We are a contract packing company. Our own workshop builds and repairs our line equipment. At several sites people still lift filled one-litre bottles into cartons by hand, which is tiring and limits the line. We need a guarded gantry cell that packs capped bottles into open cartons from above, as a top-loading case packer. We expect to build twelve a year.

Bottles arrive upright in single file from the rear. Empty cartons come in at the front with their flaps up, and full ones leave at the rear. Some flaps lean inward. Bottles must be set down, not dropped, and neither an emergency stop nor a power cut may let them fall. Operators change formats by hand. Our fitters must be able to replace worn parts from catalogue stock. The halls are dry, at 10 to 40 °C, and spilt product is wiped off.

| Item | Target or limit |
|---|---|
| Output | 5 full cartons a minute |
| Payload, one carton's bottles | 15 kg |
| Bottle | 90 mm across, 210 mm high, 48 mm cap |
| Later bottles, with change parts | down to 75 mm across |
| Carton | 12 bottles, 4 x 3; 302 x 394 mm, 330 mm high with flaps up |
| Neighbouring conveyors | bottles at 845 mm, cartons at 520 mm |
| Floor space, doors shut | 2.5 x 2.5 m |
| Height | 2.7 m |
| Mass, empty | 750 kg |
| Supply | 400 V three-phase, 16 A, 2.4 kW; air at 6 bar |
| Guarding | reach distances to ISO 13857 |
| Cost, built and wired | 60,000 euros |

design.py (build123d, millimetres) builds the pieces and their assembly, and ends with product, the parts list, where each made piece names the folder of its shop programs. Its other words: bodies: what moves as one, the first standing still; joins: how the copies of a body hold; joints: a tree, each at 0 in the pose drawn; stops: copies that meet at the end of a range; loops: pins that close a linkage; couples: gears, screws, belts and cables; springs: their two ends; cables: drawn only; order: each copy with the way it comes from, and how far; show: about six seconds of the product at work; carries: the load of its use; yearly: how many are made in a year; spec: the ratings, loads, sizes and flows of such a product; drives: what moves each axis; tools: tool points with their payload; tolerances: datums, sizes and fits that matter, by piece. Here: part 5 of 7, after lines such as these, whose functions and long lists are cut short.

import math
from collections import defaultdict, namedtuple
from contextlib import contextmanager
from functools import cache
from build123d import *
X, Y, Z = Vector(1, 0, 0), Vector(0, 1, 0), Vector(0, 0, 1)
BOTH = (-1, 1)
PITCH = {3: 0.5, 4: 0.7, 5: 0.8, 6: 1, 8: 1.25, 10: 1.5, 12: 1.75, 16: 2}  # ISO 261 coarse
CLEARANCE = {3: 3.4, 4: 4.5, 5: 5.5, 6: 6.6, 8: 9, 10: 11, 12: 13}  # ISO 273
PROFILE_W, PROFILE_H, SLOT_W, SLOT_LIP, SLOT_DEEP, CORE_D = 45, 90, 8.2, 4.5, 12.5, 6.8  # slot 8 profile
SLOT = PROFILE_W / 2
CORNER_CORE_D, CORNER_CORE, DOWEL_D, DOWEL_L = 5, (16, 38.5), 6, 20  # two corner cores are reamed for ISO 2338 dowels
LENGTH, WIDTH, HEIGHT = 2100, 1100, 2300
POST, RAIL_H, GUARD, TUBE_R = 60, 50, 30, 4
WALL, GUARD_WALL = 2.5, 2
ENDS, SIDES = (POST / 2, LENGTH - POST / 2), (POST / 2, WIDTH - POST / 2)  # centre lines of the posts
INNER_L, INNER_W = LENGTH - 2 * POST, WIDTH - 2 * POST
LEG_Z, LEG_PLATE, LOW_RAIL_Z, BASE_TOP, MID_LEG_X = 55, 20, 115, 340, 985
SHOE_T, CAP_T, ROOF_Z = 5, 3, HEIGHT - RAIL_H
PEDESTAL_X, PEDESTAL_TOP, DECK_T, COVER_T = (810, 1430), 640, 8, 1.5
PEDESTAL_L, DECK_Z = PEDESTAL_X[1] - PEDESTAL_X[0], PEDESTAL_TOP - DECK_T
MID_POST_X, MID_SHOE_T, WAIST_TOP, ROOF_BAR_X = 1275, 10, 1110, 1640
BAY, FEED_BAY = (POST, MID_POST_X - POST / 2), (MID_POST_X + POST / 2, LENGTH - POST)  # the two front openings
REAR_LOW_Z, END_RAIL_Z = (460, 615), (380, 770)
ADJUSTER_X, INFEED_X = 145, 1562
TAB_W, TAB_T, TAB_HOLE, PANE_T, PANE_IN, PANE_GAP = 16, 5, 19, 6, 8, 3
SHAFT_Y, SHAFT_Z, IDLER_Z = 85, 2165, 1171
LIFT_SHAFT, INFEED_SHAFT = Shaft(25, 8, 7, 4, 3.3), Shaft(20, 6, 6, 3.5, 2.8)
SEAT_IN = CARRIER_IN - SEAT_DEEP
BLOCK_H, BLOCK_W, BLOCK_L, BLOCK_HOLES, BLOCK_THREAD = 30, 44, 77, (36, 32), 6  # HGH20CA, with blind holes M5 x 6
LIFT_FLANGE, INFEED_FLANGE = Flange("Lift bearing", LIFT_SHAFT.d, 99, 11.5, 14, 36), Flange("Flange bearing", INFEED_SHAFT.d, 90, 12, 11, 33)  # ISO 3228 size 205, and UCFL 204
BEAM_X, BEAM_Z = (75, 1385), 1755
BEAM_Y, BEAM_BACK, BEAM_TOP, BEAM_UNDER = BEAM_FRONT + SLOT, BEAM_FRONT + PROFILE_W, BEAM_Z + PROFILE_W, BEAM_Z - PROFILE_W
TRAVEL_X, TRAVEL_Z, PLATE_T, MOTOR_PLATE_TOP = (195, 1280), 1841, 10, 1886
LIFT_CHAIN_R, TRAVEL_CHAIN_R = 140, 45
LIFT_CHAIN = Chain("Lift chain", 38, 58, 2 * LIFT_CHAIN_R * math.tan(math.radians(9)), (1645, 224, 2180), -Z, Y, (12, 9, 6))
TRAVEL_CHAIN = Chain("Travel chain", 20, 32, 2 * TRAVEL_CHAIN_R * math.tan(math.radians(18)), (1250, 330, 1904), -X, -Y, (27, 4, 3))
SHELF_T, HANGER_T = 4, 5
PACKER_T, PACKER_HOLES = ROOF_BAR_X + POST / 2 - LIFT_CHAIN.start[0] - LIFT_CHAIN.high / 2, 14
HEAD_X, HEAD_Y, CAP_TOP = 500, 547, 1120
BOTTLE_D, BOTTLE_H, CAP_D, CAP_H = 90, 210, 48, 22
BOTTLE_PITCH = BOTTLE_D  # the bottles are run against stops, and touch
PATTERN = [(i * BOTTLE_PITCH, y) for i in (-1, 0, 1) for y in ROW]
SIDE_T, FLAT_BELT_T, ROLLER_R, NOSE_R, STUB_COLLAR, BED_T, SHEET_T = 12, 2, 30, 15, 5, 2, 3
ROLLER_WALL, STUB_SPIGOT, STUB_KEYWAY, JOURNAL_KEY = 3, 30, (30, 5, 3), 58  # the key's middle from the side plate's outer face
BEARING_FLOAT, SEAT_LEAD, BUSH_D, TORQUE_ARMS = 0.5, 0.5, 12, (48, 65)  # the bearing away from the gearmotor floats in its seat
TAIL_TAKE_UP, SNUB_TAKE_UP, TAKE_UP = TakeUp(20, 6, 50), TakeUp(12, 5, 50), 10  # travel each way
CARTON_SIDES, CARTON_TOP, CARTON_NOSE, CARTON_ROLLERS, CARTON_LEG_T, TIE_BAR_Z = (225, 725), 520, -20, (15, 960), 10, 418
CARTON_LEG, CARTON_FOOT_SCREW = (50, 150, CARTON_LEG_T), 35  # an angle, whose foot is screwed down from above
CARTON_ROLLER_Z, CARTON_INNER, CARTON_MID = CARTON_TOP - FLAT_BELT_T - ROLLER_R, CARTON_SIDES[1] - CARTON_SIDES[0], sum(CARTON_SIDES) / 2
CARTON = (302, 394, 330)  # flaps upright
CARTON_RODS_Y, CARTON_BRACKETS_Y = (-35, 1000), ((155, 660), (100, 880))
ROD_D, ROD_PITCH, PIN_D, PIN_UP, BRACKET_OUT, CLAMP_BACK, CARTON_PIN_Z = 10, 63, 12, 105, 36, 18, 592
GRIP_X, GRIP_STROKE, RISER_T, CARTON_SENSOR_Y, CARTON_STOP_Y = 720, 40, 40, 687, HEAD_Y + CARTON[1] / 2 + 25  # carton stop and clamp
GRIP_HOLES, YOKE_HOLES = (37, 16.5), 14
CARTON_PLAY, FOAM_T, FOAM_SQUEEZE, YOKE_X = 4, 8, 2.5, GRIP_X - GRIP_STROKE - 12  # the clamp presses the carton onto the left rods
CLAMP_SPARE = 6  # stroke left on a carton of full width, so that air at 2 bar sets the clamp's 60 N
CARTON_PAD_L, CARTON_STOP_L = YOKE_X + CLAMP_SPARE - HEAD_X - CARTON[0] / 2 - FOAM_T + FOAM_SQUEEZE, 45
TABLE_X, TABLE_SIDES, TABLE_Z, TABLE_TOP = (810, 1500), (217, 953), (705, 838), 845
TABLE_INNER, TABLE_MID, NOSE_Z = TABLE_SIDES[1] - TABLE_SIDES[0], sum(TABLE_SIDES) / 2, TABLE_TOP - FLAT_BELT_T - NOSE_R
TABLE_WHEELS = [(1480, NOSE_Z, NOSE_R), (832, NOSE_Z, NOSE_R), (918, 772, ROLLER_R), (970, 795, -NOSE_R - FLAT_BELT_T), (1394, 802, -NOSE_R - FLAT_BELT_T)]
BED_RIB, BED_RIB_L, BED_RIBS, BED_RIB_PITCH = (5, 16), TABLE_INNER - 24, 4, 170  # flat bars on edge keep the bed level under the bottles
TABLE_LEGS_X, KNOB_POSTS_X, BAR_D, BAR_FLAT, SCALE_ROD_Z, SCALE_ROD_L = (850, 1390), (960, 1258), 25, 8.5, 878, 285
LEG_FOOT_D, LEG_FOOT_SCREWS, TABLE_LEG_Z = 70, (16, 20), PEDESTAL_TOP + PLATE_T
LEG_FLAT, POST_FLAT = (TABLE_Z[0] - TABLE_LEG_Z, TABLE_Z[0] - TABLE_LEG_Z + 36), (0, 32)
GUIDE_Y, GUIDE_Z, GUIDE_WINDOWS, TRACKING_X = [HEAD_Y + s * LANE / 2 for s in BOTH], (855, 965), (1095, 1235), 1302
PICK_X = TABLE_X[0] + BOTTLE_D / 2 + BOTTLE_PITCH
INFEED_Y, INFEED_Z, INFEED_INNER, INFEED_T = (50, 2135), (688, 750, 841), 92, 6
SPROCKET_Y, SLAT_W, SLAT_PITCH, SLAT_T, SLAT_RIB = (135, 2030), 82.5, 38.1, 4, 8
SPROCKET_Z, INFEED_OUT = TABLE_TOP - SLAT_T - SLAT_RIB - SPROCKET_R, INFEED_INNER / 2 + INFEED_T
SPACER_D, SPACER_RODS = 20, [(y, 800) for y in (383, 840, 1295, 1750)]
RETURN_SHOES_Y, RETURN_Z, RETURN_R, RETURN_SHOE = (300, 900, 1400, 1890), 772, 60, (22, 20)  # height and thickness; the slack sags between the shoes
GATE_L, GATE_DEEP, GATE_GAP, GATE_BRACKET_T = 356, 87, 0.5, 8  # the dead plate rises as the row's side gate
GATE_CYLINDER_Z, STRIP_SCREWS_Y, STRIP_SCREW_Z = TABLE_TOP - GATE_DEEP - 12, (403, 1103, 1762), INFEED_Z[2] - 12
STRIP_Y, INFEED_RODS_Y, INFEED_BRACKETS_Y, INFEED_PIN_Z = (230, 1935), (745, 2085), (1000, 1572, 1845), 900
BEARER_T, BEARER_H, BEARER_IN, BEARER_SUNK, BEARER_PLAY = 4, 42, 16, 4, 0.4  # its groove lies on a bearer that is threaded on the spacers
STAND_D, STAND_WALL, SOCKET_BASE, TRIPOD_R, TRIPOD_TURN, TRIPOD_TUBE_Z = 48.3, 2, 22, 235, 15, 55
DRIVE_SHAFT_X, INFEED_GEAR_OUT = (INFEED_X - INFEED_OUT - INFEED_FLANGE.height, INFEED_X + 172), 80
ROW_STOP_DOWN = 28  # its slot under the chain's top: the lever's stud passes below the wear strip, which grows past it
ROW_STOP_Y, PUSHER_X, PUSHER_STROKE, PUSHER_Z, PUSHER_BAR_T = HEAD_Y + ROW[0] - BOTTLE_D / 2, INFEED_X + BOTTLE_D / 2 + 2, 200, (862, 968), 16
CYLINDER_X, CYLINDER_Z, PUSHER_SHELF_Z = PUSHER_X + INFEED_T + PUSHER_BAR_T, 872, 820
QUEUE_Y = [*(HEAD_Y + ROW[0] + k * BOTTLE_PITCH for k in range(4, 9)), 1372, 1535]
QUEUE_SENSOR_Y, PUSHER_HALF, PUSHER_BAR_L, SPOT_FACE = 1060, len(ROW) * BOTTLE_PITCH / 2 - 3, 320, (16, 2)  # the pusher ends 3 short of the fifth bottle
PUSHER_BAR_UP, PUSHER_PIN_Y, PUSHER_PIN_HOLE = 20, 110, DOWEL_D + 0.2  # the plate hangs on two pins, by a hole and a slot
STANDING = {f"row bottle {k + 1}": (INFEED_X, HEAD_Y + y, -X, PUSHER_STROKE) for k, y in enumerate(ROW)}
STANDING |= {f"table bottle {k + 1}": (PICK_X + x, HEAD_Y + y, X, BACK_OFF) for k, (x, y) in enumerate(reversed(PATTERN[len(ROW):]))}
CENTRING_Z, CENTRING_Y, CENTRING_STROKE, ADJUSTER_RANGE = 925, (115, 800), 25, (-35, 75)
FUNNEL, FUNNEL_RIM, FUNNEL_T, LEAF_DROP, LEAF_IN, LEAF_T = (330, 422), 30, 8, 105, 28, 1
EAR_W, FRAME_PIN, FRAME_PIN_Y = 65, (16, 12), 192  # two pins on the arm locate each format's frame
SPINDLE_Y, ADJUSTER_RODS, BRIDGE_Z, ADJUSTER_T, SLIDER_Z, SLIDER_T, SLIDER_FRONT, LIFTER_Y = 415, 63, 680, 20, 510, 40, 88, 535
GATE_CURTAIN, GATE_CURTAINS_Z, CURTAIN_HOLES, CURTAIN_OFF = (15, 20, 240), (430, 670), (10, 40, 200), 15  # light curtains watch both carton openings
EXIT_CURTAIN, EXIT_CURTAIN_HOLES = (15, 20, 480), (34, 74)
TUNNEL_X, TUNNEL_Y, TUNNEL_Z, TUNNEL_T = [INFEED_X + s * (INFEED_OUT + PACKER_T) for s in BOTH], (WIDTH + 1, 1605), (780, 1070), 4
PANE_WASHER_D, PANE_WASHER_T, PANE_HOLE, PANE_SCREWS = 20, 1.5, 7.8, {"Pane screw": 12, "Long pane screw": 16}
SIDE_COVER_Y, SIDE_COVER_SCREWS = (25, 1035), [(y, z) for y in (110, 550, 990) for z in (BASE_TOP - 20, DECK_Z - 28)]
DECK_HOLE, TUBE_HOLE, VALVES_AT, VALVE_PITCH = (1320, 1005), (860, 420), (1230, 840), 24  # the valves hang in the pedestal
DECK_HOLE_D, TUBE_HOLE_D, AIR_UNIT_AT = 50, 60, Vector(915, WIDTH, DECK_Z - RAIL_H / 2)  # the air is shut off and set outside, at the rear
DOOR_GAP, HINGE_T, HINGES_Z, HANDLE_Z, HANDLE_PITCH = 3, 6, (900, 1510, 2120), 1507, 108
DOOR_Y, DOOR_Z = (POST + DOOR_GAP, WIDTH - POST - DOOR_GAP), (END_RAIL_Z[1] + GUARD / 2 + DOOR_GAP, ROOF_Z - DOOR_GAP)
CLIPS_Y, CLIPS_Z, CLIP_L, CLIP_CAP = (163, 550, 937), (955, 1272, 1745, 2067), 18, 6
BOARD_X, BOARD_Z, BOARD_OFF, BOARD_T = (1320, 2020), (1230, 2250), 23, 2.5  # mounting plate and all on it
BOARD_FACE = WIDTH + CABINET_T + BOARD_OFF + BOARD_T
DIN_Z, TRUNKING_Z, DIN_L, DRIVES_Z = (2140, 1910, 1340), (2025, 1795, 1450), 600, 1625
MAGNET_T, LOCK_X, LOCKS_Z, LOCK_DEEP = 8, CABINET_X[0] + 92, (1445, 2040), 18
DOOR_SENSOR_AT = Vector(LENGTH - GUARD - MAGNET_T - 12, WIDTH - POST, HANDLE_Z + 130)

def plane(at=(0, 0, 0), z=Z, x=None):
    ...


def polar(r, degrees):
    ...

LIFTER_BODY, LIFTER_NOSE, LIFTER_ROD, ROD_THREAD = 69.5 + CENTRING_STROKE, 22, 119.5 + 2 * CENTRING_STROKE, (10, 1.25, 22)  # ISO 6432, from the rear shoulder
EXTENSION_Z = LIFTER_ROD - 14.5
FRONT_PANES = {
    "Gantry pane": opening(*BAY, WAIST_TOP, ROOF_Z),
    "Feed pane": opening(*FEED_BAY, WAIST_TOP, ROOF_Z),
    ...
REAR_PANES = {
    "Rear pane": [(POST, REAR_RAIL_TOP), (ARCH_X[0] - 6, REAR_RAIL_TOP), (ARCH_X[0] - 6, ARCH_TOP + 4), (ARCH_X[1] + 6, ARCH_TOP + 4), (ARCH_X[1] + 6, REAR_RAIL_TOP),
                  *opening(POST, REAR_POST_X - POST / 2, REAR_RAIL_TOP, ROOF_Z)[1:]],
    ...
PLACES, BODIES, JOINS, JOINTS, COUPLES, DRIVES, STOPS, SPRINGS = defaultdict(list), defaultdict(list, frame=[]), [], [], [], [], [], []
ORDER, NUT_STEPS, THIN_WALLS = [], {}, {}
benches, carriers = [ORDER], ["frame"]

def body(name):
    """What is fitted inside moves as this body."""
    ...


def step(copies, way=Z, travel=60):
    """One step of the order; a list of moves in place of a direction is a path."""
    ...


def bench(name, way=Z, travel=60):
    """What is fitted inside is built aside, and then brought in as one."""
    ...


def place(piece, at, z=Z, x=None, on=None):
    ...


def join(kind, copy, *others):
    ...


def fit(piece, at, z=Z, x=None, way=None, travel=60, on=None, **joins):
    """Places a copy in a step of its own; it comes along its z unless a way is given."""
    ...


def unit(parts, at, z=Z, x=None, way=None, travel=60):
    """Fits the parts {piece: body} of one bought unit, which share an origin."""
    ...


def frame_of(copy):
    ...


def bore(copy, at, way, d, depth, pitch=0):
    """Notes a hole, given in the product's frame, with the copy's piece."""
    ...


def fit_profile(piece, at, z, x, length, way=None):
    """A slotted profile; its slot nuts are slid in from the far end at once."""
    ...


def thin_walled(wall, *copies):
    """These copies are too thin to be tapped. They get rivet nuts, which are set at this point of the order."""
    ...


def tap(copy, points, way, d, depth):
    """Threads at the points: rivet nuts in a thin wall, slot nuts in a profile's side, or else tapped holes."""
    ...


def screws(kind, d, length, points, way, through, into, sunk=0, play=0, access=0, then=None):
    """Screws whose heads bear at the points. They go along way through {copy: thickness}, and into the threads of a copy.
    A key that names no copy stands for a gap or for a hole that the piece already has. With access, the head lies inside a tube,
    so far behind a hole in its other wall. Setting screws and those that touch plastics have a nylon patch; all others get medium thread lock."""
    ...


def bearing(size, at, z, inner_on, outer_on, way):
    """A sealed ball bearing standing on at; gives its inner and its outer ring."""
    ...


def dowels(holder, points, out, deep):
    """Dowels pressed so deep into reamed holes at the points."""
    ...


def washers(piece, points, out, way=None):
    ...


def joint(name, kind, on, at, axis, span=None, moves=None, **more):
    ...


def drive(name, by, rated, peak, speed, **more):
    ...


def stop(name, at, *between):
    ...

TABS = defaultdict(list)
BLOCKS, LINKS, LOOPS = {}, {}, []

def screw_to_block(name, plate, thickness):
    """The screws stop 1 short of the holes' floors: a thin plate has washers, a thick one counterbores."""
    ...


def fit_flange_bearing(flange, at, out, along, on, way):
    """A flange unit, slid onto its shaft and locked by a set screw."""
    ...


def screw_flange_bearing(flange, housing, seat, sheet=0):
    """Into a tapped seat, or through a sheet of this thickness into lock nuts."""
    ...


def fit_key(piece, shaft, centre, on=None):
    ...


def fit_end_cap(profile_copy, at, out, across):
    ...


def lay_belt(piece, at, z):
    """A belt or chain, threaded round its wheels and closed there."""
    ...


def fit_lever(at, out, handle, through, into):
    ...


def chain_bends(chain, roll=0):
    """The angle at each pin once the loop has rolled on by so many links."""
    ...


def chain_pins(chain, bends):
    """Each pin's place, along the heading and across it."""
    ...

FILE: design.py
def fit_chain(chain, fixed_on, moving_on):
    """Lays the links from the fixed end to the moving one; gives the first and the last link's copy, body, middle and direction."""
    own, bends = plane(chain.start, chain.axis, chain.heading), chain_bends(chain)
    pins = [own.from_local_coords(p) for p in (Vector(-chain.pitch, 0), *chain_pins(chain, bends))]
    bodies = [fixed_on, *(f"{chain.name.lower()} {k}" for k in range(1, len(bends))), moving_on]
    kinds = ["anchor", *["link"] * (len(bends) - 1), "end"]
    links = [(place(f"{chain.name} {kind}", a, chain.axis, (b - a).normalized(), on), on, (a + b) / 2, (b - a).normalized()) for kind, on, a, b in zip(kinds, bodies, pins, pins[1:])]
    benches[-1].extend({"put": [link[0]], "in_place": "opened"} for link in links)  # the chain is bought ready linked and laid in as one
    for parent, name, pin, bend in zip(bodies, bodies[1:-1], pins[1:], bends):
        joint(name, "hinge", parent, pin, chain.axis, (-max(bends) - bend, max(bends) - bend + 3), limp=True)  # a link bends both ways, from straight to its radius
    LOOPS.append({"between": bodies[-2:], "at": list(pins[-2]), "axis": list(chain.axis)})
    LINKS[chain.name] = links
    return links[0], links[-1]


def fit_cable_chains():
    (x, y, z), half, bearer = LIFT_CHAIN.start, LIFT_CHAIN.high / 2, ROOF_BAR_X + POST / 2
    moving, fixed = x - 2 * LIFT_CHAIN_R - half, x + half
    with body("beam"):
        bracket = fit("Chain bracket", (moving, BEAM_BACK, BEAM_UNDER + 5), way=Y)
        screws("Button", 6, 16, [(moving + 24, BEAM_BACK + HANGER_T, BEAM_Z + s * SLOT) for s in BOTH], -Y, {bracket: HANGER_T}, "Beam-1")
    hanger = fit("Chain hanger", (bearer, y, ROOF_Z), X)
    screws("Button", 6, 16, [(bearer + HANGER_T, y + s * 24, ROOF_Z + RAIL_H / 2) for s in BOTH], -X, {hanger: HANGER_T}, "Duct bearer-1")
    packer = fit("Hanger packer", (fixed, y, z + LIFT_CHAIN.pitch / 2), X, way=-X)
    (anchor, _, top, _), (end, _, low, _) = fit_chain(LIFT_CHAIN, "frame", "beam")
    screws("Button", 5, 16, [(fixed - 3, y + s * PACKER_HOLES, top.Z) for s in BOTH], X, {anchor: 3, packer: PACKER_T}, hanger, then=[X * -40])
    with body("beam"):
        screws("Button", 5, 8, [(moving + 3, y + s * 14, low.Z + 6) for s in BOTH], -X, {end: 3}, bracket, then=[X * 40])
        (anchor, _, top, _), (end, _, low, _) = fit_chain(TRAVEL_CHAIN, "beam", "carriage")
        fit("Anchor spacer", top - Z * (TRAVEL_CHAIN.high / 2), way=X)
        screws("Cap", 5, 30, [top + Z * (TRAVEL_CHAIN.high / 2)], -Z, {anchor: 3, "spacer": TRAVEL_CHAIN.high - 3}, "Chain bar-1")
    with body("carriage"):
        screws("Button", 5, 16, [low - Z * (TRAVEL_CHAIN.high / 2 - 3)], -Z, {end: 3}, "Chain shelf-1")


def fit_roller(tube_piece, centre, axis, width, on, key_way):
    """A crowned drive roller with its bearings; its long stub points toward +axis."""
    with bench(on, axis), body(on):
        shell = fit(tube_piece, Vector(centre) - axis * (width / 2 - STUB_COLLAR), axis)
        stubs = [fit("Drive stub" if s > 0 else "Roller stub", Vector(centre) + axis * s * width / 2, axis * s, key_way, press=[shell]) for s in BOTH]
        rings = [bearing("6002", Vector(centre) + axis * s * width / 2, axis * s, on, "frame", axis * s) for s in BOTH]
    for stub, (inner, _) in zip(stubs, rings):
        join("press", inner, stub)
    joint(on, "hinge", "frame", centre, axis)
    return shell, stubs[1]


def fit_take_up(take_up, axle, side, centre, way, reach):
    """The screw that draws one end of an axle along way; its head bears on the side plate's edge, reach from the axle's centre."""
    r = take_up.axle / 2
    screws("Cap", take_up.screw, take_up.length, [Vector(centre) + way * reach], -way, {side: reach - TAKE_UP - r + 1}, None)
    tap(axle, [Vector(centre) + way * r], -way, take_up.screw, 2 * r)


def fit_belt_drive(on, at, out, toward, side, stub):
    """The gearmotor on a roller's journal; at lies on the side plate's outer face."""
    at = Vector(at)
    with body(on):
        fit("Short key", at + out * JOURNAL_KEY + toward * 4, toward, out)
        case, output = unit({"Belt gearmotor": "frame", "Belt output": None}, at, out, toward, travel=100)
        fit("Wide washer", at + out * (JOURNAL_KEY + 20), out)
        screws("Cap", 5, 12, [at + out * (JOURNAL_KEY + 21.6)], -out, {"washer": 1.6}, stub)
    for arm in TORQUE_ARMS:
        fit("Torque bush", at - toward * arm, out, travel=15, press=[case])
    screws("Cap", 6, 20, [at + out * 9 - toward * arm for arm in TORQUE_ARMS], -out, {"bush": 9}, side)
    drive(on, [case, output], 14, 25, 420)


def fit_knob(holder, tip, top):
    bore(holder, (tip.X, tip.Y, top), -Z, 8, top - tip.Z + 3, PITCH[8])
    fit("Star knob", tip, travel=30)


def fit_rod_guide(side, face, s, rod_x, ys, pin_z, pin_piece, rod_piece, start, knobs=False):
    """Brackets on a side plate's outer face, with their pins, clips and two rods."""
    out, clips = X * s, []
    for y in ys:
        bracket = fit("Guide bracket", (face, y, pin_z - PIN_UP), Z, out, out)
        screws("Button", 6, 25, [(face + s * 16, y + j * 11, pin_z - PIN_UP) for j in BOTH], -out, {bracket: 16}, side)
        with bench(f"{bracket} clip", -out, 62):
            pin = fit(pin_piece, (rod_x + s * CLAMP_BACK, y, pin_z), out)
            clips.append(fit("Rod clip", (rod_x, y, pin_z), Z, out, -out))
            screws("Button", 6, 30, [(rod_x - s * 1.5, y, pin_z)], out, {clips[-1]: CLAMP_BACK + 1.5}, pin)
        tip = Vector(face + s * BRACKET_OUT, y, pin_z + PIN_D / 2)
        if knobs:
            fit_knob(bracket, tip, pin_z + 21)
        else:
            screws("Set", 8, 16, [tip + Z * 16], -Z, {"proud": 1}, bracket)
    for j in BOTH:
        fit(rod_piece, (rod_x, start, pin_z + j * ROD_PITCH / 2), Y, out, travel=1250, clamp=clips)


def fit_photo_sensor(holder, at, out):
    bore(holder, at, -out, 18, HANGER_T + 2, 1)
    return fit("Photo sensor", at, out, travel=15)


def fit_sensor_flag(side, eye, out, packed=False):
    """A photo sensor on a flag that stands up from a side plate's outer face, or from a packer on it."""
    foot, under = Vector(eye) - Z * PIN_UP, {}
    if packed:
        foot += out * PACKER_T
        under[fit("Hanger packer", foot, -out, way=out)] = PACKER_T
    flag = fit("Sensor flag", foot, out, Z.cross(out))
    screws("Button", 5, 16, [foot + out * HANGER_T + Y * j * PACKER_HOLES for j in BOTH], -out, {flag: HANGER_T, **under}, side)
    fit_photo_sensor(flag, foot + Z * PIN_UP + out * HANGER_T, out)


def fit_guided_cylinder(name, at, out, back, drawn_in, seat):
    """A compact cylinder on its seat, with the yoke so far drawn in along back; gives the yoke."""
    case, yoke = place("Carton cylinder", at, out, back), place("Carton cylinder yoke", at + back * drawn_in, out, back, name)
    step([case, yoke], out)
    screws("Cap", 5, 45, [at + back * GRIP_HOLES[0] + out * 16 + Y * j * GRIP_HOLES[1] for j in BOTH], -out, {case: 32}, seat)
    joint(name, "slide", "frame", at, back, (-drawn_in, GRIP_STROKE - drawn_in))
    drive(name, [case, yoke], 140, 185, 200)
    return yoke


def fit_carton_belt():
    faces, z = [x + s * SIDE_T for x, s in zip(CARTON_SIDES, BOTH)], CARTON_ROLLER_Z

    def screw_side(side, face, s):
        fit_take_up(TAIL_TAKE_UP, axle, side, (face - s * SIDE_T / 2, CARTON_ROLLERS[0], z), -Y, CARTON_ROLLERS[0] - CARTON_NOSE)
        screws("Button", 5, 20, [(face, y, z + 17) for y in (210, 450, 850)], X * -s, {side: SIDE_T}, pan)

    with bench("carton conveyor", [Z * 5, X * -10, Z * 400]):
        right = fit("Right carton side", (CARTON_SIDES[1], 0, z), X)
        axle, tail = unit({"Tail roller axle": None, "Tail roller": "carton tail roller"}, (CARTON_MID, CARTON_ROLLERS[0], z), -X)
        joint("carton tail roller", "hinge", "frame", (CARTON_MID, CARTON_ROLLERS[0], z), -X)
        head, stub = fit_roller("Carton roller tube", (CARTON_MID, CARTON_ROLLERS[1], z), -X, CARTON_INNER, "carton belt", -Y)
        with bench("carton bed"):
            pan = fit("Carton bed", (CARTON_MID, CARTON_ROLLERS[0] + 45, z + ROLLER_R), Z, Y)
            thin_walled(BED_T, pan)
        screw_side(right, faces[1], 1)
        band = fit("Carton belt", (CARTON_MID, 0, z), X, way=-X, travel=620)
        left = fit("Left carton side", (faces[0], 0, z), X, way=-X, travel=110)
        screw_side(left, faces[0], -1)
        legs = []
        for k, (side, face, s) in enumerate(zip((left, right), faces, BOTH)):
            for y in SIDES:
                legs.append((fit("Carton belt leg", (face, y, BASE_TOP), Y * -s, X * s, X * s), face + s * CARTON_LEG_T, y, s))
                screws("Button", 6, 20, [(face + s * CARTON_LEG_T, y + j * 18, z - 32) for j in BOTH], X * -s, {legs[-1][0]: CARTON_LEG_T}, side)
            fit_rod_guide(side, face, s, HEAD_X + s * (CARTON[0] + ROD_D) / 2 + k * CARTON_PLAY, CARTON_BRACKETS_Y[k], CARTON_PIN_Z, ("Long guide pin", "Guide pin")[k], "Carton guide rod", CARTON_RODS_Y[0], knobs=s < 0)
        bars = {y: fit("Tie bar", (faces[0], y, TIE_BAR_Z), X, way=-Z, travel=100) for y in SIDES}
        for leg, x, y, s in legs:
            screws("Button", 6, 25, [(x, y, TIE_BAR_Z)], X * -s, {leg: CARTON_LEG_T}, bars[y])
        for name, y, piece, length, spare in (("carton clamp", HEAD_Y, "Carton pad", CARTON_PAD_L, CLAMP_SPARE), ("carton stop", CARTON_STOP_Y, "Carton stop", CARTON_STOP_L, 0)):
            riser = fit("Cylinder riser", (faces[1], y, CARTON_PIN_Z), X)
            screws("Cap", 6, 50, [(faces[1] + RISER_T, y + j * 16, z - 10) for j in BOTH], -X, {riser: RISER_T}, right)
            yoke = fit_guided_cylinder(name, Vector(GRIP_X, y, CARTON_PIN_Z), Z, X, spare, riser)
            with body(name):
                block = fit(piece, (YOKE_X + spare, y, CARTON_PIN_Z), -X)
                screws("Cap", 5, 12, [(YOKE_X + spare - 5, y + j * YOKE_HOLES, CARTON_PIN_Z) for j in BOTH], X, {block: 5}, yoke, sunk=length - 5)
                if piece == "Carton pad":
                    fit("Clamp facing", (YOKE_X + spare - length, y, CARTON_PIN_Z), -X, glue=[block])
        fit_sensor_flag(right, (faces[1], CARTON_SENSOR_Y, CARTON_PIN_Z), X)
        fit_earth("carton conveyor", right, (faces[1], 1010, z - 18), X, Z)
        fit_belt_drive("carton belt", (faces[0], CARTON_ROLLERS[1], z), -X, -Y, left, stub)
    for leg, x, y, s in legs:
        screws("Cap", 6, 20, [(x + s * (CARTON_FOOT_SCREW - CARTON_LEG_T), y + j * 16, BASE_TOP + CARTON_LEG_T) for j in BOTH], -Z, {leg: CARTON_LEG_T}, f"Base rail-{SIDES.index(y) + 1}", play=0.9)
    COUPLES.append({"follows": "carton tail roller", "drive": "carton belt", "between": [tail, head], "belt": band})


def fit_table():
    faces = [y + s * SIDE_T for y, s in zip(TABLE_SIDES, BOTH)]
    (drive_x, drive_z, _), (snub_x, _, _), (track_x, track_z, _) = TABLE_WHEELS[2:]

    def screw_side(side, face, s):
        screws("Button", 5, 20, [(x, face, NOSE_Z + 2) for x in (885, 1160, 1440)], Y * -s, {side: SIDE_T}, pan)
        for (x, z), axle in axles.items():
            if x == snub_x:
                fit_take_up(SNUB_TAKE_UP, axle, side, (x, face - s * SIDE_T / 2, z), Z, TABLE_Z[1] - z)
            elif x != track_x:
                screws("Button", 8, 25, [(x, face, z)], Y * -s, {side: SIDE_T}, axle)

    with bench("collating table", Z, 100):
        front = fit("Front table side", (TABLE_X[0], TABLE_SIDES[0], TABLE_Z[0]), -Y)
        shell, stub = fit_roller("Table roller tube", (drive_x, TABLE_MID, drive_z), Y, TABLE_INNER, "collating belt", -X)
        axles = {}
        for k, (x, z, _) in enumerate(w for w in TABLE_WHEELS if w[2] != ROLLER_R):
            name = f"nose roller {k + 1}"
            piece = "Snub roller" if x == snub_x else "Nose roller"
            axles[x, z], roller = unit({f"{piece} axle": None, piece: name}, (x, TABLE_MID, z), Y)
            joint(name, "hinge", "frame", (x, TABLE_MID, z), Y)
            COUPLES.append({"follows": name, "drive": "collating belt", "between": [roller, shell], "belt": "Collating belt-1", **({"crossed": True} if k > 1 else {})})
        with bench("table bed"):
            pan = fit("Table bed", (TABLE_WHEELS[1][0] + 20, TABLE_MID, NOSE_Z + NOSE_R))
            for k in range(BED_RIBS):  # TIG stitch welded from the middle outward, with the bed clamped flat
                x = (TABLE_WHEELS[0][0] + TABLE_WHEELS[1][0]) / 2 + (k - (BED_RIBS - 1) / 2) * BED_RIB_PITCH
                fit("Bed rib", (x, TABLE_MID - BED_RIB_L / 2, NOSE_Z + NOSE_R - BED_T - BED_RIB[1] / 2), Y, way=-Z, weld=[pan])
            thin_walled(BED_T, pan)
        screw_side(front, faces[0], -1)
        fit("Collating belt", (TABLE_X[0], TABLE_MID, TABLE_Z[0]), -Y, way=Y, travel=850)
        rear = fit("Rear table side", (TABLE_X[0], faces[1], TABLE_Z[0]), -Y, way=Y, travel=110)
        screw_side(rear, faces[1], 1)
        feet = {}
        for k, (side, face, s) in enumerate(zip((front, rear), faces, BOTH)):
            out, bar_y = Y * s, face + s * BAR_FLAT
            block, jack = (fit(piece, (x, face, track_z), out) for piece, x in (("Tracking block", track_x - 6), ("Jack block", TRACKING_X)))
            bore(side, (track_x, face, track_z), -out, 12, SIDE_T)
            screws("Button", 8, 40, [(track_x, face + s * 16, track_z)], -out, {block: 16, "side": SIDE_T}, axles[track_x, track_z])
            screws("Button", 6, 25, [(TRACKING_X, face + s * 16, track_z + j * 16) for j in BOTH], -out, {jack: 16}, side)
            screws("Cap", 6, 90, [(TRACKING_X - 15, face + s * 8, track_z)], X, {jack: 30, "gap": track_x - 26 - TRACKING_X - 15}, block)
            for x in TABLE_LEGS_X:
                with bench(f"table leg {len(feet) + 1}", out):
                    foot = fit("Leg foot", (x, bar_y, PEDESTAL_TOP), Z, -out)
                    leg = fit("Table leg", (x, bar_y, TABLE_LEG_Z), Z, -out)
                    screws("Cap", 6, 16, [(x, bar_y, TABLE_LEG_Z - 3.5)], Z, {foot: 3.5}, leg, sunk=PLATE_T - 3.5)
                feet[foot] = [(x + j * LEG_FOOT_SCREWS[0], bar_y + s * LEG_FOOT_SCREWS[1], TABLE_LEG_Z) for j in BOTH]
                screws("Cap", 6, 25, [(x, face + s * 15, TABLE_Z[0] + 20)], -out, {leg: 15}, side, sunk=6)
            posts = [fit("Knob post", (x, bar_y, TABLE_Z[1] - POST_FLAT[1]), Z, -out, out) for x in KNOB_POSTS_X]
            for post, x in zip(posts, KNOB_POSTS_X):
                screws("Cap", 6, 25, [(x, face + s * 15, TABLE_Z[1] - 18)], -out, {post: 15}, side, sunk=6)
                bore(post, (x, bar_y + s * BAR_D / 2, SCALE_ROD_Z), -out, PIN_D + 0.2, BAR_D)
            with bench(f"bottle guide {k + 1}", -out, 160):
                guide = fit(("Front bottle guide", "Rear bottle guide")[k], (TABLE_X[0], GUIDE_Y[k], GUIDE_Z[0]))
                for x in KNOB_POSTS_X:
                    fit("Scale rod", (x, GUIDE_Y[k] + s * SHEET_T, SCALE_ROD_Z), out, Z, weld=[guide])  # the face that the bottles run on stays smooth
            for post, x in zip(posts, KNOB_POSTS_X):
                fit_knob(post, Vector(x, bar_y, SCALE_ROD_Z + PIN_D / 2), SCALE_ROD_Z + 18)
        fit_photo_sensor("Front bottle guide-1", (PICK_X + BOTTLE_PITCH, GUIDE_Y[0] - SHEET_T, TABLE_TOP + BOTTLE_H - CAP_H / 2), -Y)
        fence = fit("End fence", (TABLE_X[0] - SHEET_T, TABLE_MID, TABLE_Z[1]), X, way=-X)
        for side, face, s in zip((front, rear), faces, BOTH):
            screws("Button", 5, 12, [(TABLE_X[0] - SHEET_T, face - s * SIDE_T / 2, TABLE_Z[1] - dz) for dz in (24, 40)], X, {fence: SHEET_T}, side)
        fit_earth("table", rear, (1230, faces[1], TABLE_Z[0] + 20), Y, X)
    for foot, points in feet.items():
        screws("Button", 6, 16, points, -Z, {foot: PLATE_T}, "Pedestal top-1", play=0.9)
    fit_belt_drive("collating belt", (drive_x, faces[1], drive_z), Y, -X, rear, stub)


def tighten(collar, tube_copy, outside, heights):
    own = frame_of(collar)[1]
    screws("Cap", 8, 35, [own.from_local_coords((18, -outside / 2 - 7, z)) for z in heights], -own.x_dir, {collar: 17, "slit": 2}, collar)
    join("clamp", collar, tube_copy)


def screw_socket(socket, seat, rise):
    own = frame_of(socket)[1]
    screws("Cap", 6, 35 if seat in THIN_WALLS else 30, [own.from_local_coords((i * 33, j * 33, SOCKET_BASE)) for i in BOTH for j in BOTH], -own.z_dir, {socket: SOCKET_BASE}, seat, then=[own.z_dir * rise, Y * -300])

def fit_side_gate(side, face):
    seat = face - GATE_BRACKET_T
    with bench("side gate", -X):
        bracket = fit("Gate bracket", (seat, HEAD_Y, GATE_CYLINDER_Z), X)
        yoke = fit_guided_cylinder("side gate", Vector(seat - 16, HEAD_Y, GATE_CYLINDER_Z), -X, -Z, GRIP_STROKE, bracket)
        with body("side gate"):
            plate = fit("Dead plate", (face - GATE_GAP, HEAD_Y, TABLE_TOP))
            points = [Vector(seat - 16, HEAD_Y + j * YOKE_HOLES, TABLE_TOP - GATE_DEEP + BED_T) for j in BOTH]
            washers("Plain washer", points, Z)
            screws("Button", 5, 10, [p + Z for p in points], -Z, {"washer": 1, plate: BED_T}, yoke)
    screws("Button", 5, 12, [(seat, HEAD_Y + j * 58, GATE_CYLINDER_Z + dz) for j in BOTH for dz in (14, 34)], X, {bracket: GATE_BRACKET_T}, side)


def fit_infeed():
    faces, under = [INFEED_X + s * INFEED_OUT for s in BOTH], INFEED_Z[0]
    bearers = [(INFEED_X + s * (INFEED_INNER / 2 - BEARER_IN) - BEARER_T / 2, 0, SPROCKET_Z) for s in BOTH]
    with bench("infeed conveyor", [X * 40, Z * 170, Y * 1300]):
        left = fit("Left infeed side", (faces[0], 0, SPROCKET_Z), X)
        between = {fit("Infeed spacer", (faces[0] + INFEED_T, y, z), X): [(y, z)] for y, z in SPACER_RODS}
        floors = [fit("Infeed floor", (INFEED_X, y, under), way=X) for y in SPROCKET_Y]
        between |= {floor: [(y + j * 52, under + PLATE_T / 2) for j in BOTH] for floor, y in zip(floors, SPROCKET_Y)}
        for y, s in zip(INFEED_Y, BOTH):
            between[fit("Infeed end", (INFEED_X, y - s * PLATE_T, under), Y * s, X * -s, X)] = [(y - s * PLATE_T / 2, under + dz) for dz in (20, 112)]
        for at in bearers:
            fit("Strip bearer", at, X, travel=INFEED_INNER)
        strips = [fit("Wear strip", (INFEED_X - INFEED_INNER / 2, STRIP_Y[1], INFEED_Z[2]), -Y, X, Z)]
        for name, y, shaft, start, wheel in (("infeed", SPROCKET_Y[0], "Infeed drive shaft", DRIVE_SHAFT_X[0], "Drive sprocket"),
                                             ("infeed tail", SPROCKET_Y[1], "Infeed tail shaft", faces[0] - INFEED_FLANGE.height - 2, "Return wheel")):
            with bench(f"{name} shaft", X, 100), body(name):
                fit(shaft, (start, y, SPROCKET_Z), X)
                if name == "infeed":
                    fit_key("Long key", INFEED_SHAFT, (INFEED_X, y, SPROCKET_Z))
                hub = fit(wheel, (INFEED_X, y, SPROCKET_Z), X, way=-X, travel=140)
                screws("Set", 6, 12, [(INFEED_X + 28, y, SPROCKET_Z + 22)], -Z, {}, hub)
            housing = fit_flange_bearing(INFEED_FLANGE, (faces[0], y, SPROCKET_Z), -X, Y, name, -X)
            screw_flange_bearing(INFEED_FLANGE, housing, left if name == "infeed" else "slot", INFEED_T)
            joint(name, "hinge", "frame", (INFEED_X, y, SPROCKET_Z), X)
        right = fit("Right infeed side", (faces[1] - INFEED_T, 0, SPROCKET_Z), X, travel=140)
        strips.append(fit("Wear strip", (INFEED_X + INFEED_INNER / 2, STRIP_Y[0], INFEED_Z[2]), Y, -X, Z))
        for side, strip, face, s in zip((left, right), strips, faces, BOTH):
            between[strip] = [(STRIP_SCREWS_Y[1], STRIP_SCREW_Z)]
            for copy, points in between.items():
                screws("Button", 5, 16, [(face, y, z) for y, z in points], X * -s, {side: INFEED_T}, copy)
            del between[strip]
            screws("Button", 5, 16, [(face, y, STRIP_SCREW_Z) for y in STRIP_SCREWS_Y[::2]], X * -s, {"slot": INFEED_T}, strip)  # only snug, so that they slide
            for y in RETURN_SHOES_Y:
                shoe = fit("Return shoe", (face - s * INFEED_T, y, RETURN_Z), X * -s, Y * -s, -Z)
                screws("Button", 5, 20, [(face, y + j * 18, RETURN_Z - 12) for j in BOTH], X * -s, {side: INFEED_T}, shoe)
        screw_flange_bearing(INFEED_FLANGE, fit_flange_bearing(INFEED_FLANGE, (faces[1], SPROCKET_Y[1], SPROCKET_Z), X, Y, "infeed tail", X), "slot", INFEED_T)
        chain = lay_belt("Slat chain", (INFEED_X, 0, SPROCKET_Z), X)
        fit_key("Long key", INFEED_SHAFT, (faces[1] + INFEED_GEAR_OUT, SPROCKET_Y[0], SPROCKET_Z), "infeed")
        case, _, _, output = unit({"Infeed gearbox": None, "Infeed motor": None, "Infeed shaft cover": None, "Infeed output": "infeed"}, (faces[1], SPROCKET_Y[0], SPROCKET_Z), X, travel=140)
        screws("Cap", 6, 16, [(faces[1] + 8, SPROCKET_Y[0] + u, SPROCKET_Z + v) for u, v in (polar(59, a) for a in (110, 180, 250))], -X, {case: 8}, right)
        hood = fit("Drive hood", (INFEED_X, INFEED_Y[0], under))
        screws("Button", 5, 10, [(INFEED_X + s * 25, INFEED_Y[0] - COVER_T, under + 66) for s in BOTH], Y, {hood: COVER_T}, "Infeed end-1")
        plate = fit("Transfer plate", (INFEED_X, INFEED_Y[1], TABLE_TOP), way=Y, travel=100)
        screws("Button", 5, 12, [(INFEED_X + s * 25, INFEED_Y[1] + SHEET_T, under + 66) for s in BOTH], -Y, {plate: SHEET_T}, "Infeed end-2")
        fit_side_gate(left, faces[0])
        for side, face, s in zip((left, right), faces, BOTH):
            fit_rod_guide(side, face, s, INFEED_X + s * (BOTTLE_D + ROD_D + 2) / 2, INFEED_BRACKETS_Y, INFEED_PIN_Z, "Short guide pin", "Infeed guide rod", INFEED_RODS_Y[0], knobs=True)
        barrier = fit("Row stop", (faces[1], ROW_STOP_Y, TABLE_TOP), way=X)
        seat = Vector(faces[1] + SHEET_T, ROW_STOP_Y - 55, TABLE_TOP - ROW_STOP_DOWN)  # it slides 8 out and 44 in for rows of 94 to 68 mm bottles, each size with its pusher plate and bar
        screws("Button", 5, 8, [seat - Y * 25], -X, {"slot": SHEET_T}, right)
        fit_lever(seat, X, -Y, {"slot": SHEET_T}, right)
        fit("Format scale", (seat.X, ROW_STOP_Y - 205, TABLE_TOP + 104), X, glue=[barrier])
        fit_photo_sensor(barrier, (INFEED_X, ROW_STOP_Y - SHEET_T, TABLE_TOP + 60), -Y)
        fit_sensor_flag(left, (faces[0], QUEUE_SENSOR_Y, INFEED_PIN_Z), -X, packed=True)  # the pusher waits until the queue reaches this far
        fit_earth("infeed", left, (faces[0], 1220, INFEED_Z[1] + 15), -X, -Y)
        socket = fit("Tube socket", (INFEED_X, SPROCKET_Y[1], under), -Z, -X)
        screw_socket(socket, floors[1], 60)
        tighten(socket, fit("Tripod tube", (INFEED_X, SPROCKET_Y[1], TRIPOD_TUBE_Z), way=-Z), 64, [54])
        tripod = fit("Tripod", (INFEED_X, SPROCKET_Y[1], 0), Z, Vector(*polar(1, TRIPOD_TURN + 30)), -Z, 140)
        tighten(tripod, "Tripod tube-1", 76, [187, 208])
        for k in range(3):
            at = Vector(INFEED_X, SPROCKET_Y[1]) + Vector(*polar(TRIPOD_R, TRIPOD_TURN + 120 * k))
            bore(tripod, at + Z * 60, Z, 12, 32, PITCH[12])
            fit("Tripod foot", at, way=-Z)
    with bench("infeed post", -Y, 250):
        post = fit("Infeed post", (INFEED_X, SPROCKET_Y[0], BASE_TOP + SOCKET_BASE))
        tighten(fit("Tube collar", (INFEED_X, SPROCKET_Y[0], 580), travel=100), post, 60, [11])
        sockets = [fit("Tube socket", (INFEED_X, SPROCKET_Y[0], z), Z * -s, X * -s, Z * s) for z, s in zip((BASE_TOP, under), BOTH)]
        for socket in sockets:
            tighten(socket, post, 64, [54])
    screw_socket(sockets[0], "Infeed bearer-1", 60)
    screw_socket(sockets[1], floors[0], 130)
    drive("infeed", [case, output], 40, 70, 215)
    COUPLES.append({"follows": "infeed tail", "drive": "infeed", "between": ["Return wheel-1", "Drive sprocket-1"], "belt": chain})


def fit_pusher():
    face, risers_x, bar_z = INFEED_X + INFEED_OUT, (CYLINDER_X + 36, CYLINDER_X + 116), PUSHER_Z[0] + PUSHER_BAR_UP
    with bench("pusher shelf", X):
        flange = fit("Shelf flange", (face, HEAD_Y, PUSHER_SHELF_Z), X)
        shelf = fit("Pusher shelf", (face + SHELF_T, HEAD_Y, PUSHER_SHELF_Z), way=X, weld=[flange])
        risers = [fit("Pusher riser", (x - 10, HEAD_Y, PUSHER_SHELF_Z), X, way=Z) for x in risers_x]
        for riser, x in zip(risers, risers_x):
            screws("Button", 6, 16, [(x, HEAD_Y + s * 35, PUSHER_SHELF_Z - SHELF_T) for s in BOTH], Z, {shelf: SHELF_T}, riser)
    screws("Button", 6, 10, [(face + SHELF_T, HEAD_Y + s * 91, PUSHER_SHELF_Z - dz) for s in BOTH for dz in (12, 54)], -X, {flange: SHELF_T}, "Right infeed side-1")
    with bench("pusher", Z, 120):
        barrel, yoke = unit({"Pusher cylinder": None, "Pusher yoke": "pusher"}, (CYLINDER_X, HEAD_Y, CYLINDER_Z))
        with body("pusher"):
            bar = fit("Pusher bar", (CYLINDER_X - PUSHER_BAR_T / 2, HEAD_Y - PUSHER_BAR_L / 2, bar_z), Y, way=-X)
            screws("Cap", 6, 20, [(CYLINDER_X - 9, HEAD_Y + s * 20, bar_z) for s in BOTH], X, {bar: 9}, yoke, sunk=PUSHER_BAR_T - 9)
            dowels(bar, [Vector(PUSHER_X + INFEED_T, HEAD_Y + s * PUSHER_PIN_Y, bar_z) for s in BOTH], -X, DOWEL_L - 5)
            for s in BOTH:
                fit("Format scale", (CYLINDER_X - PUSHER_BAR_T / 2, HEAD_Y + s * 93, bar_z + 17.5), Z, Y, glue=[bar])
            with bench("pusher plate", [X * -8, Z * 120]):
                plate = fit("Pusher plate", (PUSHER_X, HEAD_Y, PUSHER_Z[0]))
                fit("Pusher rib", (PUSHER_X, HEAD_Y, PUSHER_Z[1] - 22), weld=[plate])
            for s in BOTH:
                seat = Vector(CYLINDER_X, HEAD_Y + s * 145, bar_z)
                bore(bar, seat, -X, *SPOT_FACE)
                fit_lever(seat - X * SPOT_FACE[1], X, Y * -s, {bar: PUSHER_BAR_T - SPOT_FACE[1]}, plate)
    for riser, x in zip(risers, risers_x):
        screws("Cap", 6, 90, [(x, HEAD_Y + s * 20, CYLINDER_Z + 78) for s in BOTH], -Z, {barrel: 78}, riser)
    joint("pusher", "slide", "frame", (CYLINDER_X, HEAD_Y, CYLINDER_Z + 50), -X, (0, PUSHER_STROKE))
    drive("pusher", [barrel, yoke], 410, 480, 300)


def fit_adjuster():
    x, floor, top = ADJUSTER_X, BASE_TOP + ADJUSTER_T, BRIDGE_Z + ADJUSTER_T
    with bench("height adjuster"):
        foot = fit("Adjuster foot", (x, SPINDLE_Y, BASE_TOP))
        rods = {y: fit("Adjuster rod", (x, y, floor)) for y in (SPINDLE_Y - ADJUSTER_RODS, SPINDLE_Y + ADJUSTER_RODS)}
        with bench("spindle and slider", Z, 200):
            slider = fit("Adjuster slider", (x, SPINDLE_Y, SLIDER_Z), on="height")
            spindle = fit("Adjuster spindle", (x, SPINDLE_Y, floor), travel=220, on="handwheel")
            bore(slider, (x, SPINDLE_Y, SLIDER_Z + SLIDER_T), -Z, 16, SLIDER_T + 4, PITCH[16])
        lock = Vector(x, SPINDLE_Y - SLIDER_FRONT, SLIDER_Z + SLIDER_T / 2)
        tap(slider, [lock], Y, 6, 14)
        fit("Clamping lever", lock - Y * 8, -Y, Z, travel=25, on="height")  # locks the slider on its rod; drawn released
        bridge = fit("Adjuster bridge", (x, SPINDLE_Y, BRIDGE_Z), travel=100)
        for y, rod in rods.items():
            screws("Cap", 8, 25, [(x, y, floor - 11)], Z, {foot: 11}, rod, sunk=ADJUSTER_T - 11)
            screws("Cap", 8, 25, [(x, y, BRIDGE_Z + 11)], -Z, {bridge: 11}, rod, sunk=ADJUSTER_T - 11)
        dial = fit("Position indicator", (x, SPINDLE_Y, top), travel=80)
        screws("Cap", 5, 35, [(x, SPINDLE_Y + 22, top + 24)], -Z, {dial: 24}, bridge, sunk=6)
        with body("handwheel"):
            wheel = fit("Handwheel", (x, SPINDLE_Y, top + 32))
            screws("Set", 6, 12, [(x + 17.97, SPINDLE_Y, top + 42)], -X, {}, wheel)
        at = (x, LIFTER_Y, SLIDER_Z + SLIDER_T)
        bore(slider, at, -Z, 22, 24, 1.5)
        case, piston = unit({"Centring cylinder": "height", "Centring piston": "centring"}, at)
        with body("centring"):
            seat, under = Vector(at) + Z * EXTENSION_Z, CENTRING_Z - PROFILE_W - 12
            fit("Rod nut", seat - Z * 5)
            extension = fit("Rod extension", seat)
            bore(extension, seat, Z, ROD_THREAD[0], 18, ROD_THREAD[1])
            plate = fit("Rod plate", (x, LIFTER_Y, under))
            screws("Cap", 6, 16, [(x, LIFTER_Y, under + 5.5)], -Z, {plate: 5.5}, extension, sunk=6.5)
    screws("Button", 6, 30, [(x, SPINDLE_Y + s * 99, floor) for s in BOTH], -Z, {foot: ADJUSTER_T}, "Adjuster bearer-1")
    joint("handwheel", "hinge", "frame", (x, SPINDLE_Y, floor), Z, [-360 * v / PITCH[16] for v in ADJUSTER_RANGE[::-1]])
    joint("height", "slide", "frame", (x, SPINDLE_Y, SLIDER_Z), Z, ADJUSTER_RANGE)
    joint("centring", "slide", "height", at, Z, (-CENTRING_STROKE, 0))
    COUPLES.append({"follows": "height", "drive": "handwheel", "ratio": -PITCH[16] / 360, "between": [slider, spindle]})
    drive("centring", [case, piston], 245, 290, 200)


def fit_centring_frame():
    seat, top = POST + SEAT_IN + BLOCK_H, CENTRING_Z + PROFILE_W
    thick = ADJUSTER_X - SLOT - seat
    with body("centring"):
        with bench("centring arm", X, 40):
            arm = fit_profile("Centring arm", (ADJUSTER_X, CENTRING_Y[0], CENTRING_Z), Y, X, CENTRING_Y[1] - CENTRING_Y[0])
            fit_end_cap(arm, (ADJUSTER_X, CENTRING_Y[1], CENTRING_Z), Y, X)
            plate = fit("Centring plate", (seat, SHAFT_Y, CENTRING_Z), X, way=-X)
            screws("Cap", 8, 16, [(seat + thick - 4.5, CENTRING_Y[0] + y, CENTRING_Z + j * SLOT) for y in (16, 46) for j in BOTH], X, {plate: 4.5}, arm, sunk=thick - 4.5)
        for j in BOTH:
            screw_to_block(("centring", j), plate, thick)
        screws("Cap", 6, 22, [(ADJUSTER_X, LIFTER_Y + s * 28, CENTRING_Z - PROFILE_W - 12) for s in BOTH], Z, {"Rod plate-1": 12}, arm)
        for y in (HEAD_Y - FRAME_PIN_Y, HEAD_Y + FRAME_PIN_Y):
            fit("Frame pin", (ADJUSTER_X, y, top))
            screws("Cap", 6, 22, [(ADJUSTER_X, y, top + FRAME_PIN[1])], -Z, {"pin": FRAME_PIN[1]}, arm)
        with bench("funnel", [Z * 170, X * -900]):
            ring = fit("Centring frame", (HEAD_X, HEAD_Y, top))
            for piece, reach, along in (("Long leaf", FUNNEL[0] / 2, X), ("Short leaf", FUNNEL[1] / 2, Y)):
                for out in (along, -along):
                    at = Vector(HEAD_X, HEAD_Y, top + FUNNEL_T) + out * reach
                    copy = fit(piece, at, Z, out, [Z * 5, out * -40, Z * 170])
                    screws("Button", 5, 8, [at + out * 18 + Z * LEAF_T + Z.cross(out) * 80 * s for s in BOTH], -Z, {copy: LEAF_T}, ring)
        for s in BOTH:
            fit_lever(Vector(ADJUSTER_X, HEAD_Y + s * (FUNNEL[1] / 2 + FUNNEL_RIM - 20), top + FUNNEL_T), Z, -X, {ring: FUNNEL_T}, arm)


def fit_goods():
    """The bottles, the carton, and the ways that the belts and the pusher move them."""
    def bottle(x, y, z, way=Z):
        return unit({"Bottle": None, "Bottle cap": None}, (x, y, z), way=way, travel=250)[0]

    for k, (x, y) in enumerate(PATTERN):
        with body(f"cup {k + 1}"):
            bottle(HEAD_X + x, HEAD_Y + y, CAP_TOP - BOTTLE_H, [Z * -310, Y * -900])
    carton = fit("Carton", (HEAD_X, HEAD_Y, CARTON_TOP), way=-Y, travel=850, on="carton")
    joint("carton", "slide", "frame", (HEAD_X, HEAD_Y, CARTON_TOP), -Y, (0, 800), after={"carton clamp": GRIP_STROKE - CLAMP_SPARE}, comes_out=True, lifts_off=True)  # its way in; it leaves at the rear
    stop("carton", 0, carton, "Carton stop-1")
    for y in QUEUE_Y:
        join("rests", bottle(INFEED_X, y, TABLE_TOP, [Z, Y * 1500]), "Slat chain-1")
    for name, (x, y, way, reach) in STANDING.items():
        with body(name):
            bottle(x, y, TABLE_TOP, [Z * 290, X * 1300])
        ahead = {other: far for other, (u, v, _, far) in STANDING.items() if (u, v) == (x + way.X * BOTTLE_PITCH, y)}
        joint(name, "slide", "frame", (x, y, TABLE_TOP), way, (0, reach), loose=True, after=ahead)  # it stands free and is carried or pushed along


def screw_pane(piece, copy, points, out, into=None, packing=0, thickness=PANE_T, then=None):
    """Screws with wide washers at points on a pane's face; wide holes let the pane grow."""
    reach, grip = PANE_SCREWS[piece] - PANE_WASHER_T, thickness + packing
    for point in points:
        bore(copy, point, -out, PANE_HOLE, thickness)
    if into:
        tap(into, [Vector(point) - out * grip for point in points], -out, 5, math.ceil(reach - grip + 2 * PITCH[5]))
    step([place(piece, point, out) for point in points], [out * (reach + 3), *then] if then else out, reach + 3)


def screw_to_tabs(panel, copy, out, thickness):
    """One button screw through the panel into each of its tabs, all in one step."""
    points = [seat + out * thickness for _, seat in TABS[panel]]
    if thickness == PANE_T:
        screw_pane("Pane screw", copy, points, out)
    else:
        screws("Button", 5, 8, points, -out, {copy: thickness}, None, play=1.5)
    for tab, seat in TABS[panel]:
        bore(tab, seat, -out, 5, TAB_T + 2, PITCH[5])


def fit_gate_curtains():
    """Two pairs, one above the other, behind the cartons' way in."""
    (low, high), deep = GATE_CURTAINS_Z, GATE_CURTAIN[0]
    for holder, face, s, z, holes, off in (("Guide post-1", BAY[0], 1, low, CURTAIN_HOLES[1:], CURTAIN_OFF), ("Guide post-1", BAY[0], 1, high, CURTAIN_HOLES[1:], CURTAIN_OFF),
                                           ("Carton belt leg-3", CARTON_SIDES[1] + SIDE_T + CARTON_LEG_T + deep, -1, low, CURTAIN_HOLES[:2], 0), ("Middle post-1", BAY[1], -1, high, CURTAIN_HOLES[1:], 0)):
        out, back = (-X if holder == "Middle post-1" else X), Vector(face + s * off, SIDES[0], z)
        way = [out * (35 if z == high else 10), Y * -60]
        if off:
            washers("Curtain spacer", [(face, SIDES[0], z + h) for h in holes], out, way)
        stick = fit("Gate curtain", back, Z, X * s, way)
        for h in holes:
            bore(stick, back + Z * h, X * s, CLEARANCE[4], deep)
        screws("Cap", 4, 40 if off else 30 if holder in THIN_WALLS else 22, [back + X * s * deep / 2 + out * deep / 2 + Z * h for h in holes], -out, {"curtain": deep + off}, holder, then=way)


def fit_exit_curtains():
    low, (deep, wide, _) = GATE_CURTAINS_Z[0], EXIT_CURTAIN
    for side, inner, s in zip(("Left carton side-1", "Right carton side-1"), CARTON_SIDES, BOTH):
        x = inner + s * SIDE_T / 2
        stick = fit("Exit curtain", (x + s * deep / 2, WIDTH + wide / 2, low), Z, X * -s, Y)
        screws("Cap", 4, 30, [(x, WIDTH + wide, low + h) for h in EXIT_CURTAIN_HOLES], -Y, {stick if s < 0 else "curtain": wide}, side)


def fit_tunnel():
    spots, z = (TUNNEL_Y[0] + 60, TUNNEL_Y[1] - 135), TUNNEL_Z[0] + 20
    for x, s in zip(TUNNEL_X, BOTH):
        for y in spots:
            fit("Hanger packer", (x, y, z), X * -s, way=X * s)
    tunnel = fit("Inlet tunnel", (INFEED_X, TUNNEL_Y[0], TUNNEL_Z[0]), travel=300)
    for x, s, side in zip(TUNNEL_X, BOTH, ("Left infeed side-1", "Right infeed side-1")):
        screw_pane("Long pane screw", tunnel, [(x + s * TUNNEL_T, y + j * PACKER_HOLES, z) for y in spots for j in BOTH], X * s, side, PACKER_T, TUNNEL_T)


def fit_air_unit():
    copy = fit("Air service unit", AIR_UNIT_AT, Y, Z)
    screws("Button", 5, 12, [AIR_UNIT_AT + Y * 3 + X * 90 * s for s in BOTH], -Y, {copy: 3}, "Pedestal rail-2")


def fit_pedestal_sides():
    for k, (x, s) in enumerate(zip(PEDESTAL_X, BOTH)):
        cover = fit("Pedestal side", (x - COVER_T * (s < 0), 0, BASE_TOP), X, way=X * s, travel=20)
        for z, rail in ((BASE_TOP - 20, f"Pedestal sill-{k + 1}"), (DECK_Z - 28, f"Pedestal cross rail-{k + 1}")):
            screws("Button", 5, 12, [(x + s * COVER_T, y, z) for y, level in SIDE_COVER_SCREWS if level == z], X * -s, {cover: COVER_T}, rail, play=1.5)
        fit("Side grommet", (x + s * COVER_T, *TUBE_HOLE), X * s, travel=15, snap=[cover])


def fit_panes():
    for hatch, x, y, out in (("front hatch", PEDESTAL_X[0] + POST, COVER_T, -Y), ("rear hatch", PEDESTAL_X[1] - POST, WIDTH - COVER_T, Y)):
        screw_to_tabs(hatch, fit("Service hatch", (x, y, BASE_TOP), out, X * -out.Y), out, COVER_T)
    for panes, y, out in ((FRONT_PANES, PANE_IN + PANE_T, -Y), (REAR_PANES, WIDTH - PANE_IN, Y)):
        for name, corners in panes.items():
            copy = fit(name, (min(c[0] for c in corners), y, min(c[1] for c in corners)), -Y, way=out, travel=30)
            screw_to_tabs(name, copy, out, PANE_T)
    for k, (x, s) in enumerate(zip(ENDS, BOTH)):
        out, over = X * s, END_RAIL_Z[1] + 50
        copy = fit("End pane", (x, WIDTH / 2 + s * INNER_W / 2, END_RAIL_Z[0] - GUARD / 2), -out, Y * -s, [out * -2, Z * (over - END_RAIL_Z[0]), out * 200])
        for j, z in enumerate((END_RAIL_Z[0] + 5, END_RAIL_Z[1] - 5)):
            screw_pane("Long pane screw", copy, [(x - s * PANE_T, y, z) for y in CLIPS_Y], -out, f"End guard rail-{2 * k + j + 1}", then=[Z * (over - z), out * 200])


def fit_door(name, s, hinge_post, latch_post):
    """The door at the infeed end (s = 1), or the same door turned about the cell's middle (s = -1)."""
    def at(x, y, z):
        return Vector(LENGTH / 2 + s * (x - LENGTH / 2), WIDTH / 2 + s * (y - WIDTH / 2), z)

    out, across, g, inner = X * s, Y * s, GUARD / 2, LENGTH - GUARD
    pin_y = POST + DOOR_GAP / 2
    latch = fit("Door sensor", at(*DOOR_SENSOR_AT), -across)
    screws("Cap", 4, 40, [at(*DOOR_SENSOR_AT) - across * 28 + Z * 25 * j for j in BOTH], across, {latch: 28}, latch_post)
    with bench(name, out), body(name):
        stiles = [fit("Hinge stile", at(LENGTH - g, DOOR_Y[0] + g, DOOR_Z[0]), Z, across)]
        rails = [fit("Door rail", at(LENGTH - g, DOOR_Y[0], z - j * g), across, Z * -j, weld=stiles) for z, j in zip(DOOR_Z, BOTH)]
        stiles.append(fit("Handle stile", at(LENGTH - g, DOOR_Y[1] - g, DOOR_Z[0]), Z, -across, across, weld=rails))
        thin_walled(GUARD_WALL, *stiles, *rails)
        seats = []
        for holders, inward, spots in ((stiles, across, [[at(inner, y - j * GUARD, z) for z in CLIPS_Z] for y, j in zip(DOOR_Y, BOTH)]),
                                       (rails, Z, [[at(inner, y, z - j * GUARD) for y in CLIPS_Y] for z, j in zip(DOOR_Z, BOTH)])):
            for holder, j, points in zip(holders, BOTH, spots):
                clips = [place("Pane clip", p, out, inward * -j) for p in points]
                step(clips, inward * -j, 15)
                tap(holder, [p + out * g for p in points], inward * j, 5, 12)
                for clip, p in zip(clips, points):
                    seats.append(p + out * CLIP_L - inward * j * (TAB_HOLE - 4))
                    bore(clip, seats[-1], -out, 5, 15, PITCH[5])
        glass = fit("Door pane", at(inner + CLIP_L, DOOR_Y[0] + GUARD, DOOR_Z[0] + GUARD), out, across)
        step([place("Clip cap", p + out * PANE_T, out) for p in seats], out, 15)
        screws("Button", 5, 25, [p + out * (PANE_T + CLIP_CAP) for p in seats], -out, {"cap": CLIP_CAP, glass: PANE_T}, None, play=4.5)
        handle = fit("Door handle", at(LENGTH, DOOR_Y[1] - g, HANDLE_Z), out, Z)
        screws("Cap", 5, 12, [at(LENGTH - GUARD_WALL, DOOR_Y[1] - g, HANDLE_Z + j * HANDLE_PITCH / 2) for j in BOTH], out, {stiles[1]: GUARD_WALL}, handle, access=GUARD - GUARD_WALL)
        magnet = fit("Door magnet", at(inner, DOOR_Y[1] - g, DOOR_SENSOR_AT.Z), -out)
        screws("Button", 4, 12, [at(inner - MAGNET_T + 3, DOOR_Y[1] - g, DOOR_SENSOR_AT.Z + 25 * j) for j in BOTH], out, {magnet: MAGNET_T - 3}, stiles[1], sunk=3)
        leaves = [fit_hinge(at(LENGTH + HINGE_T, pin_y, z), out, stiles[0]) for z in HINGES_Z]
    for leaf in leaves:
        screw_leaf(leaf, -1, hinge_post)
    joint(name, "hinge", "frame", at(LENGTH + HINGE_T, pin_y, HINGES_Z[1]), -Z, (0, 180))
    stop(name, 0, magnet, latch)  # the magnet also holds the door shut with 60 N
    stop(name, 180, leaf, leaf.replace("Fixed", "Moving"))


def screw_leaf(leaf, side, seat):
    own = frame_of(leaf)[1]
    screws("Button", 5, 12, [own.from_local_coords((-3, side * 16.5, j * 12)) for j in BOTH], -own.x_dir, {leaf: HINGE_T - 3}, seat, sunk=3)


def fit_hinge(pin, out, door, axis=Z):
    """A hinge screwed to its door; gives the leaf that goes on the frame."""
    fixed, moving = unit({"Fixed hinge leaf": "frame", "Moving hinge leaf": None}, pin, axis, out, out, 20)
    screw_leaf(moving, 1, door)
    return fixed


RAIL_UNITS = {DIN_Z[0]: [("Circuit breakers", 1460), ("Contactor", 1585), ("Contactor", 1635), ("Power supply", 1730), ("Safety relay", 1830), ("Safety relay", 1880)],
              DIN_Z[1]: [("Controller", 1450), ("Signal module", 1550), ("Signal module", 1620)],
              DIN_Z[2]: [("Terminal strip", 1510), ("Terminal strip", 1830)]}
PLATE_UNITS = [("Inverter", 1430, 150), ("Inverter", 1510, 150), ("Inverter", 1590, 150), ("Servo drive", 1710, 200), ("Servo drive", 1790, 200), ("Braking resistor", 1910, 160)]


def fit_mounting_plate(studs):
    middle = sum(BOARD_X) / 2
    with bench("mounting plate", Y, 350):
        plate = fit("Mounting plate", (BOARD_X[0], BOARD_FACE, BOARD_Z[0]), -Y)
        thin_walled(BOARD_T, plate)
        fit_earth("mounting plate", plate, (1790, BOARD_FACE, BOARD_Z[0] + 25), Y, Z)
        for z, modules in RAIL_UNITS.items():
            rail = fit("Mounting rail", (middle, BOARD_FACE, z), Y, -X)
            screws("Button", 5, 10, [(middle + s * 280, BOARD_FACE + 1, z) for s in BOTH], -Y, {rail: 1}, plate)
            for piece, x in modules:
                fit(piece, (x, BOARD_FACE, z), Y, -X, X, 650, clamp=[rail])
        for z in TRUNKING_Z:
            duct = fit("Wiring trunking", (middle, BOARD_FACE, z), Y, -X)
            screws("Button", 5, 12, [(middle + s * 260, BOARD_FACE + 2, z) for s in BOTH], -Y, {duct: 2}, plate)
        for piece, x, h in PLATE_UNITS:
            copy = fit(piece, (x, BOARD_FACE, DRIVES_Z), Y, -X)
            screws("Button", 5, 12, [(x, BOARD_FACE + 3, DRIVES_Z + s * (h / 2 + 10)) for s in BOTH], -Y, {copy: 3}, plate)
    for stud, (x, z) in studs.items():
        screws("Button", 6, 12, [(x, BOARD_FACE, z)], -Y, {plate: BOARD_T}, stud, play=0.9)
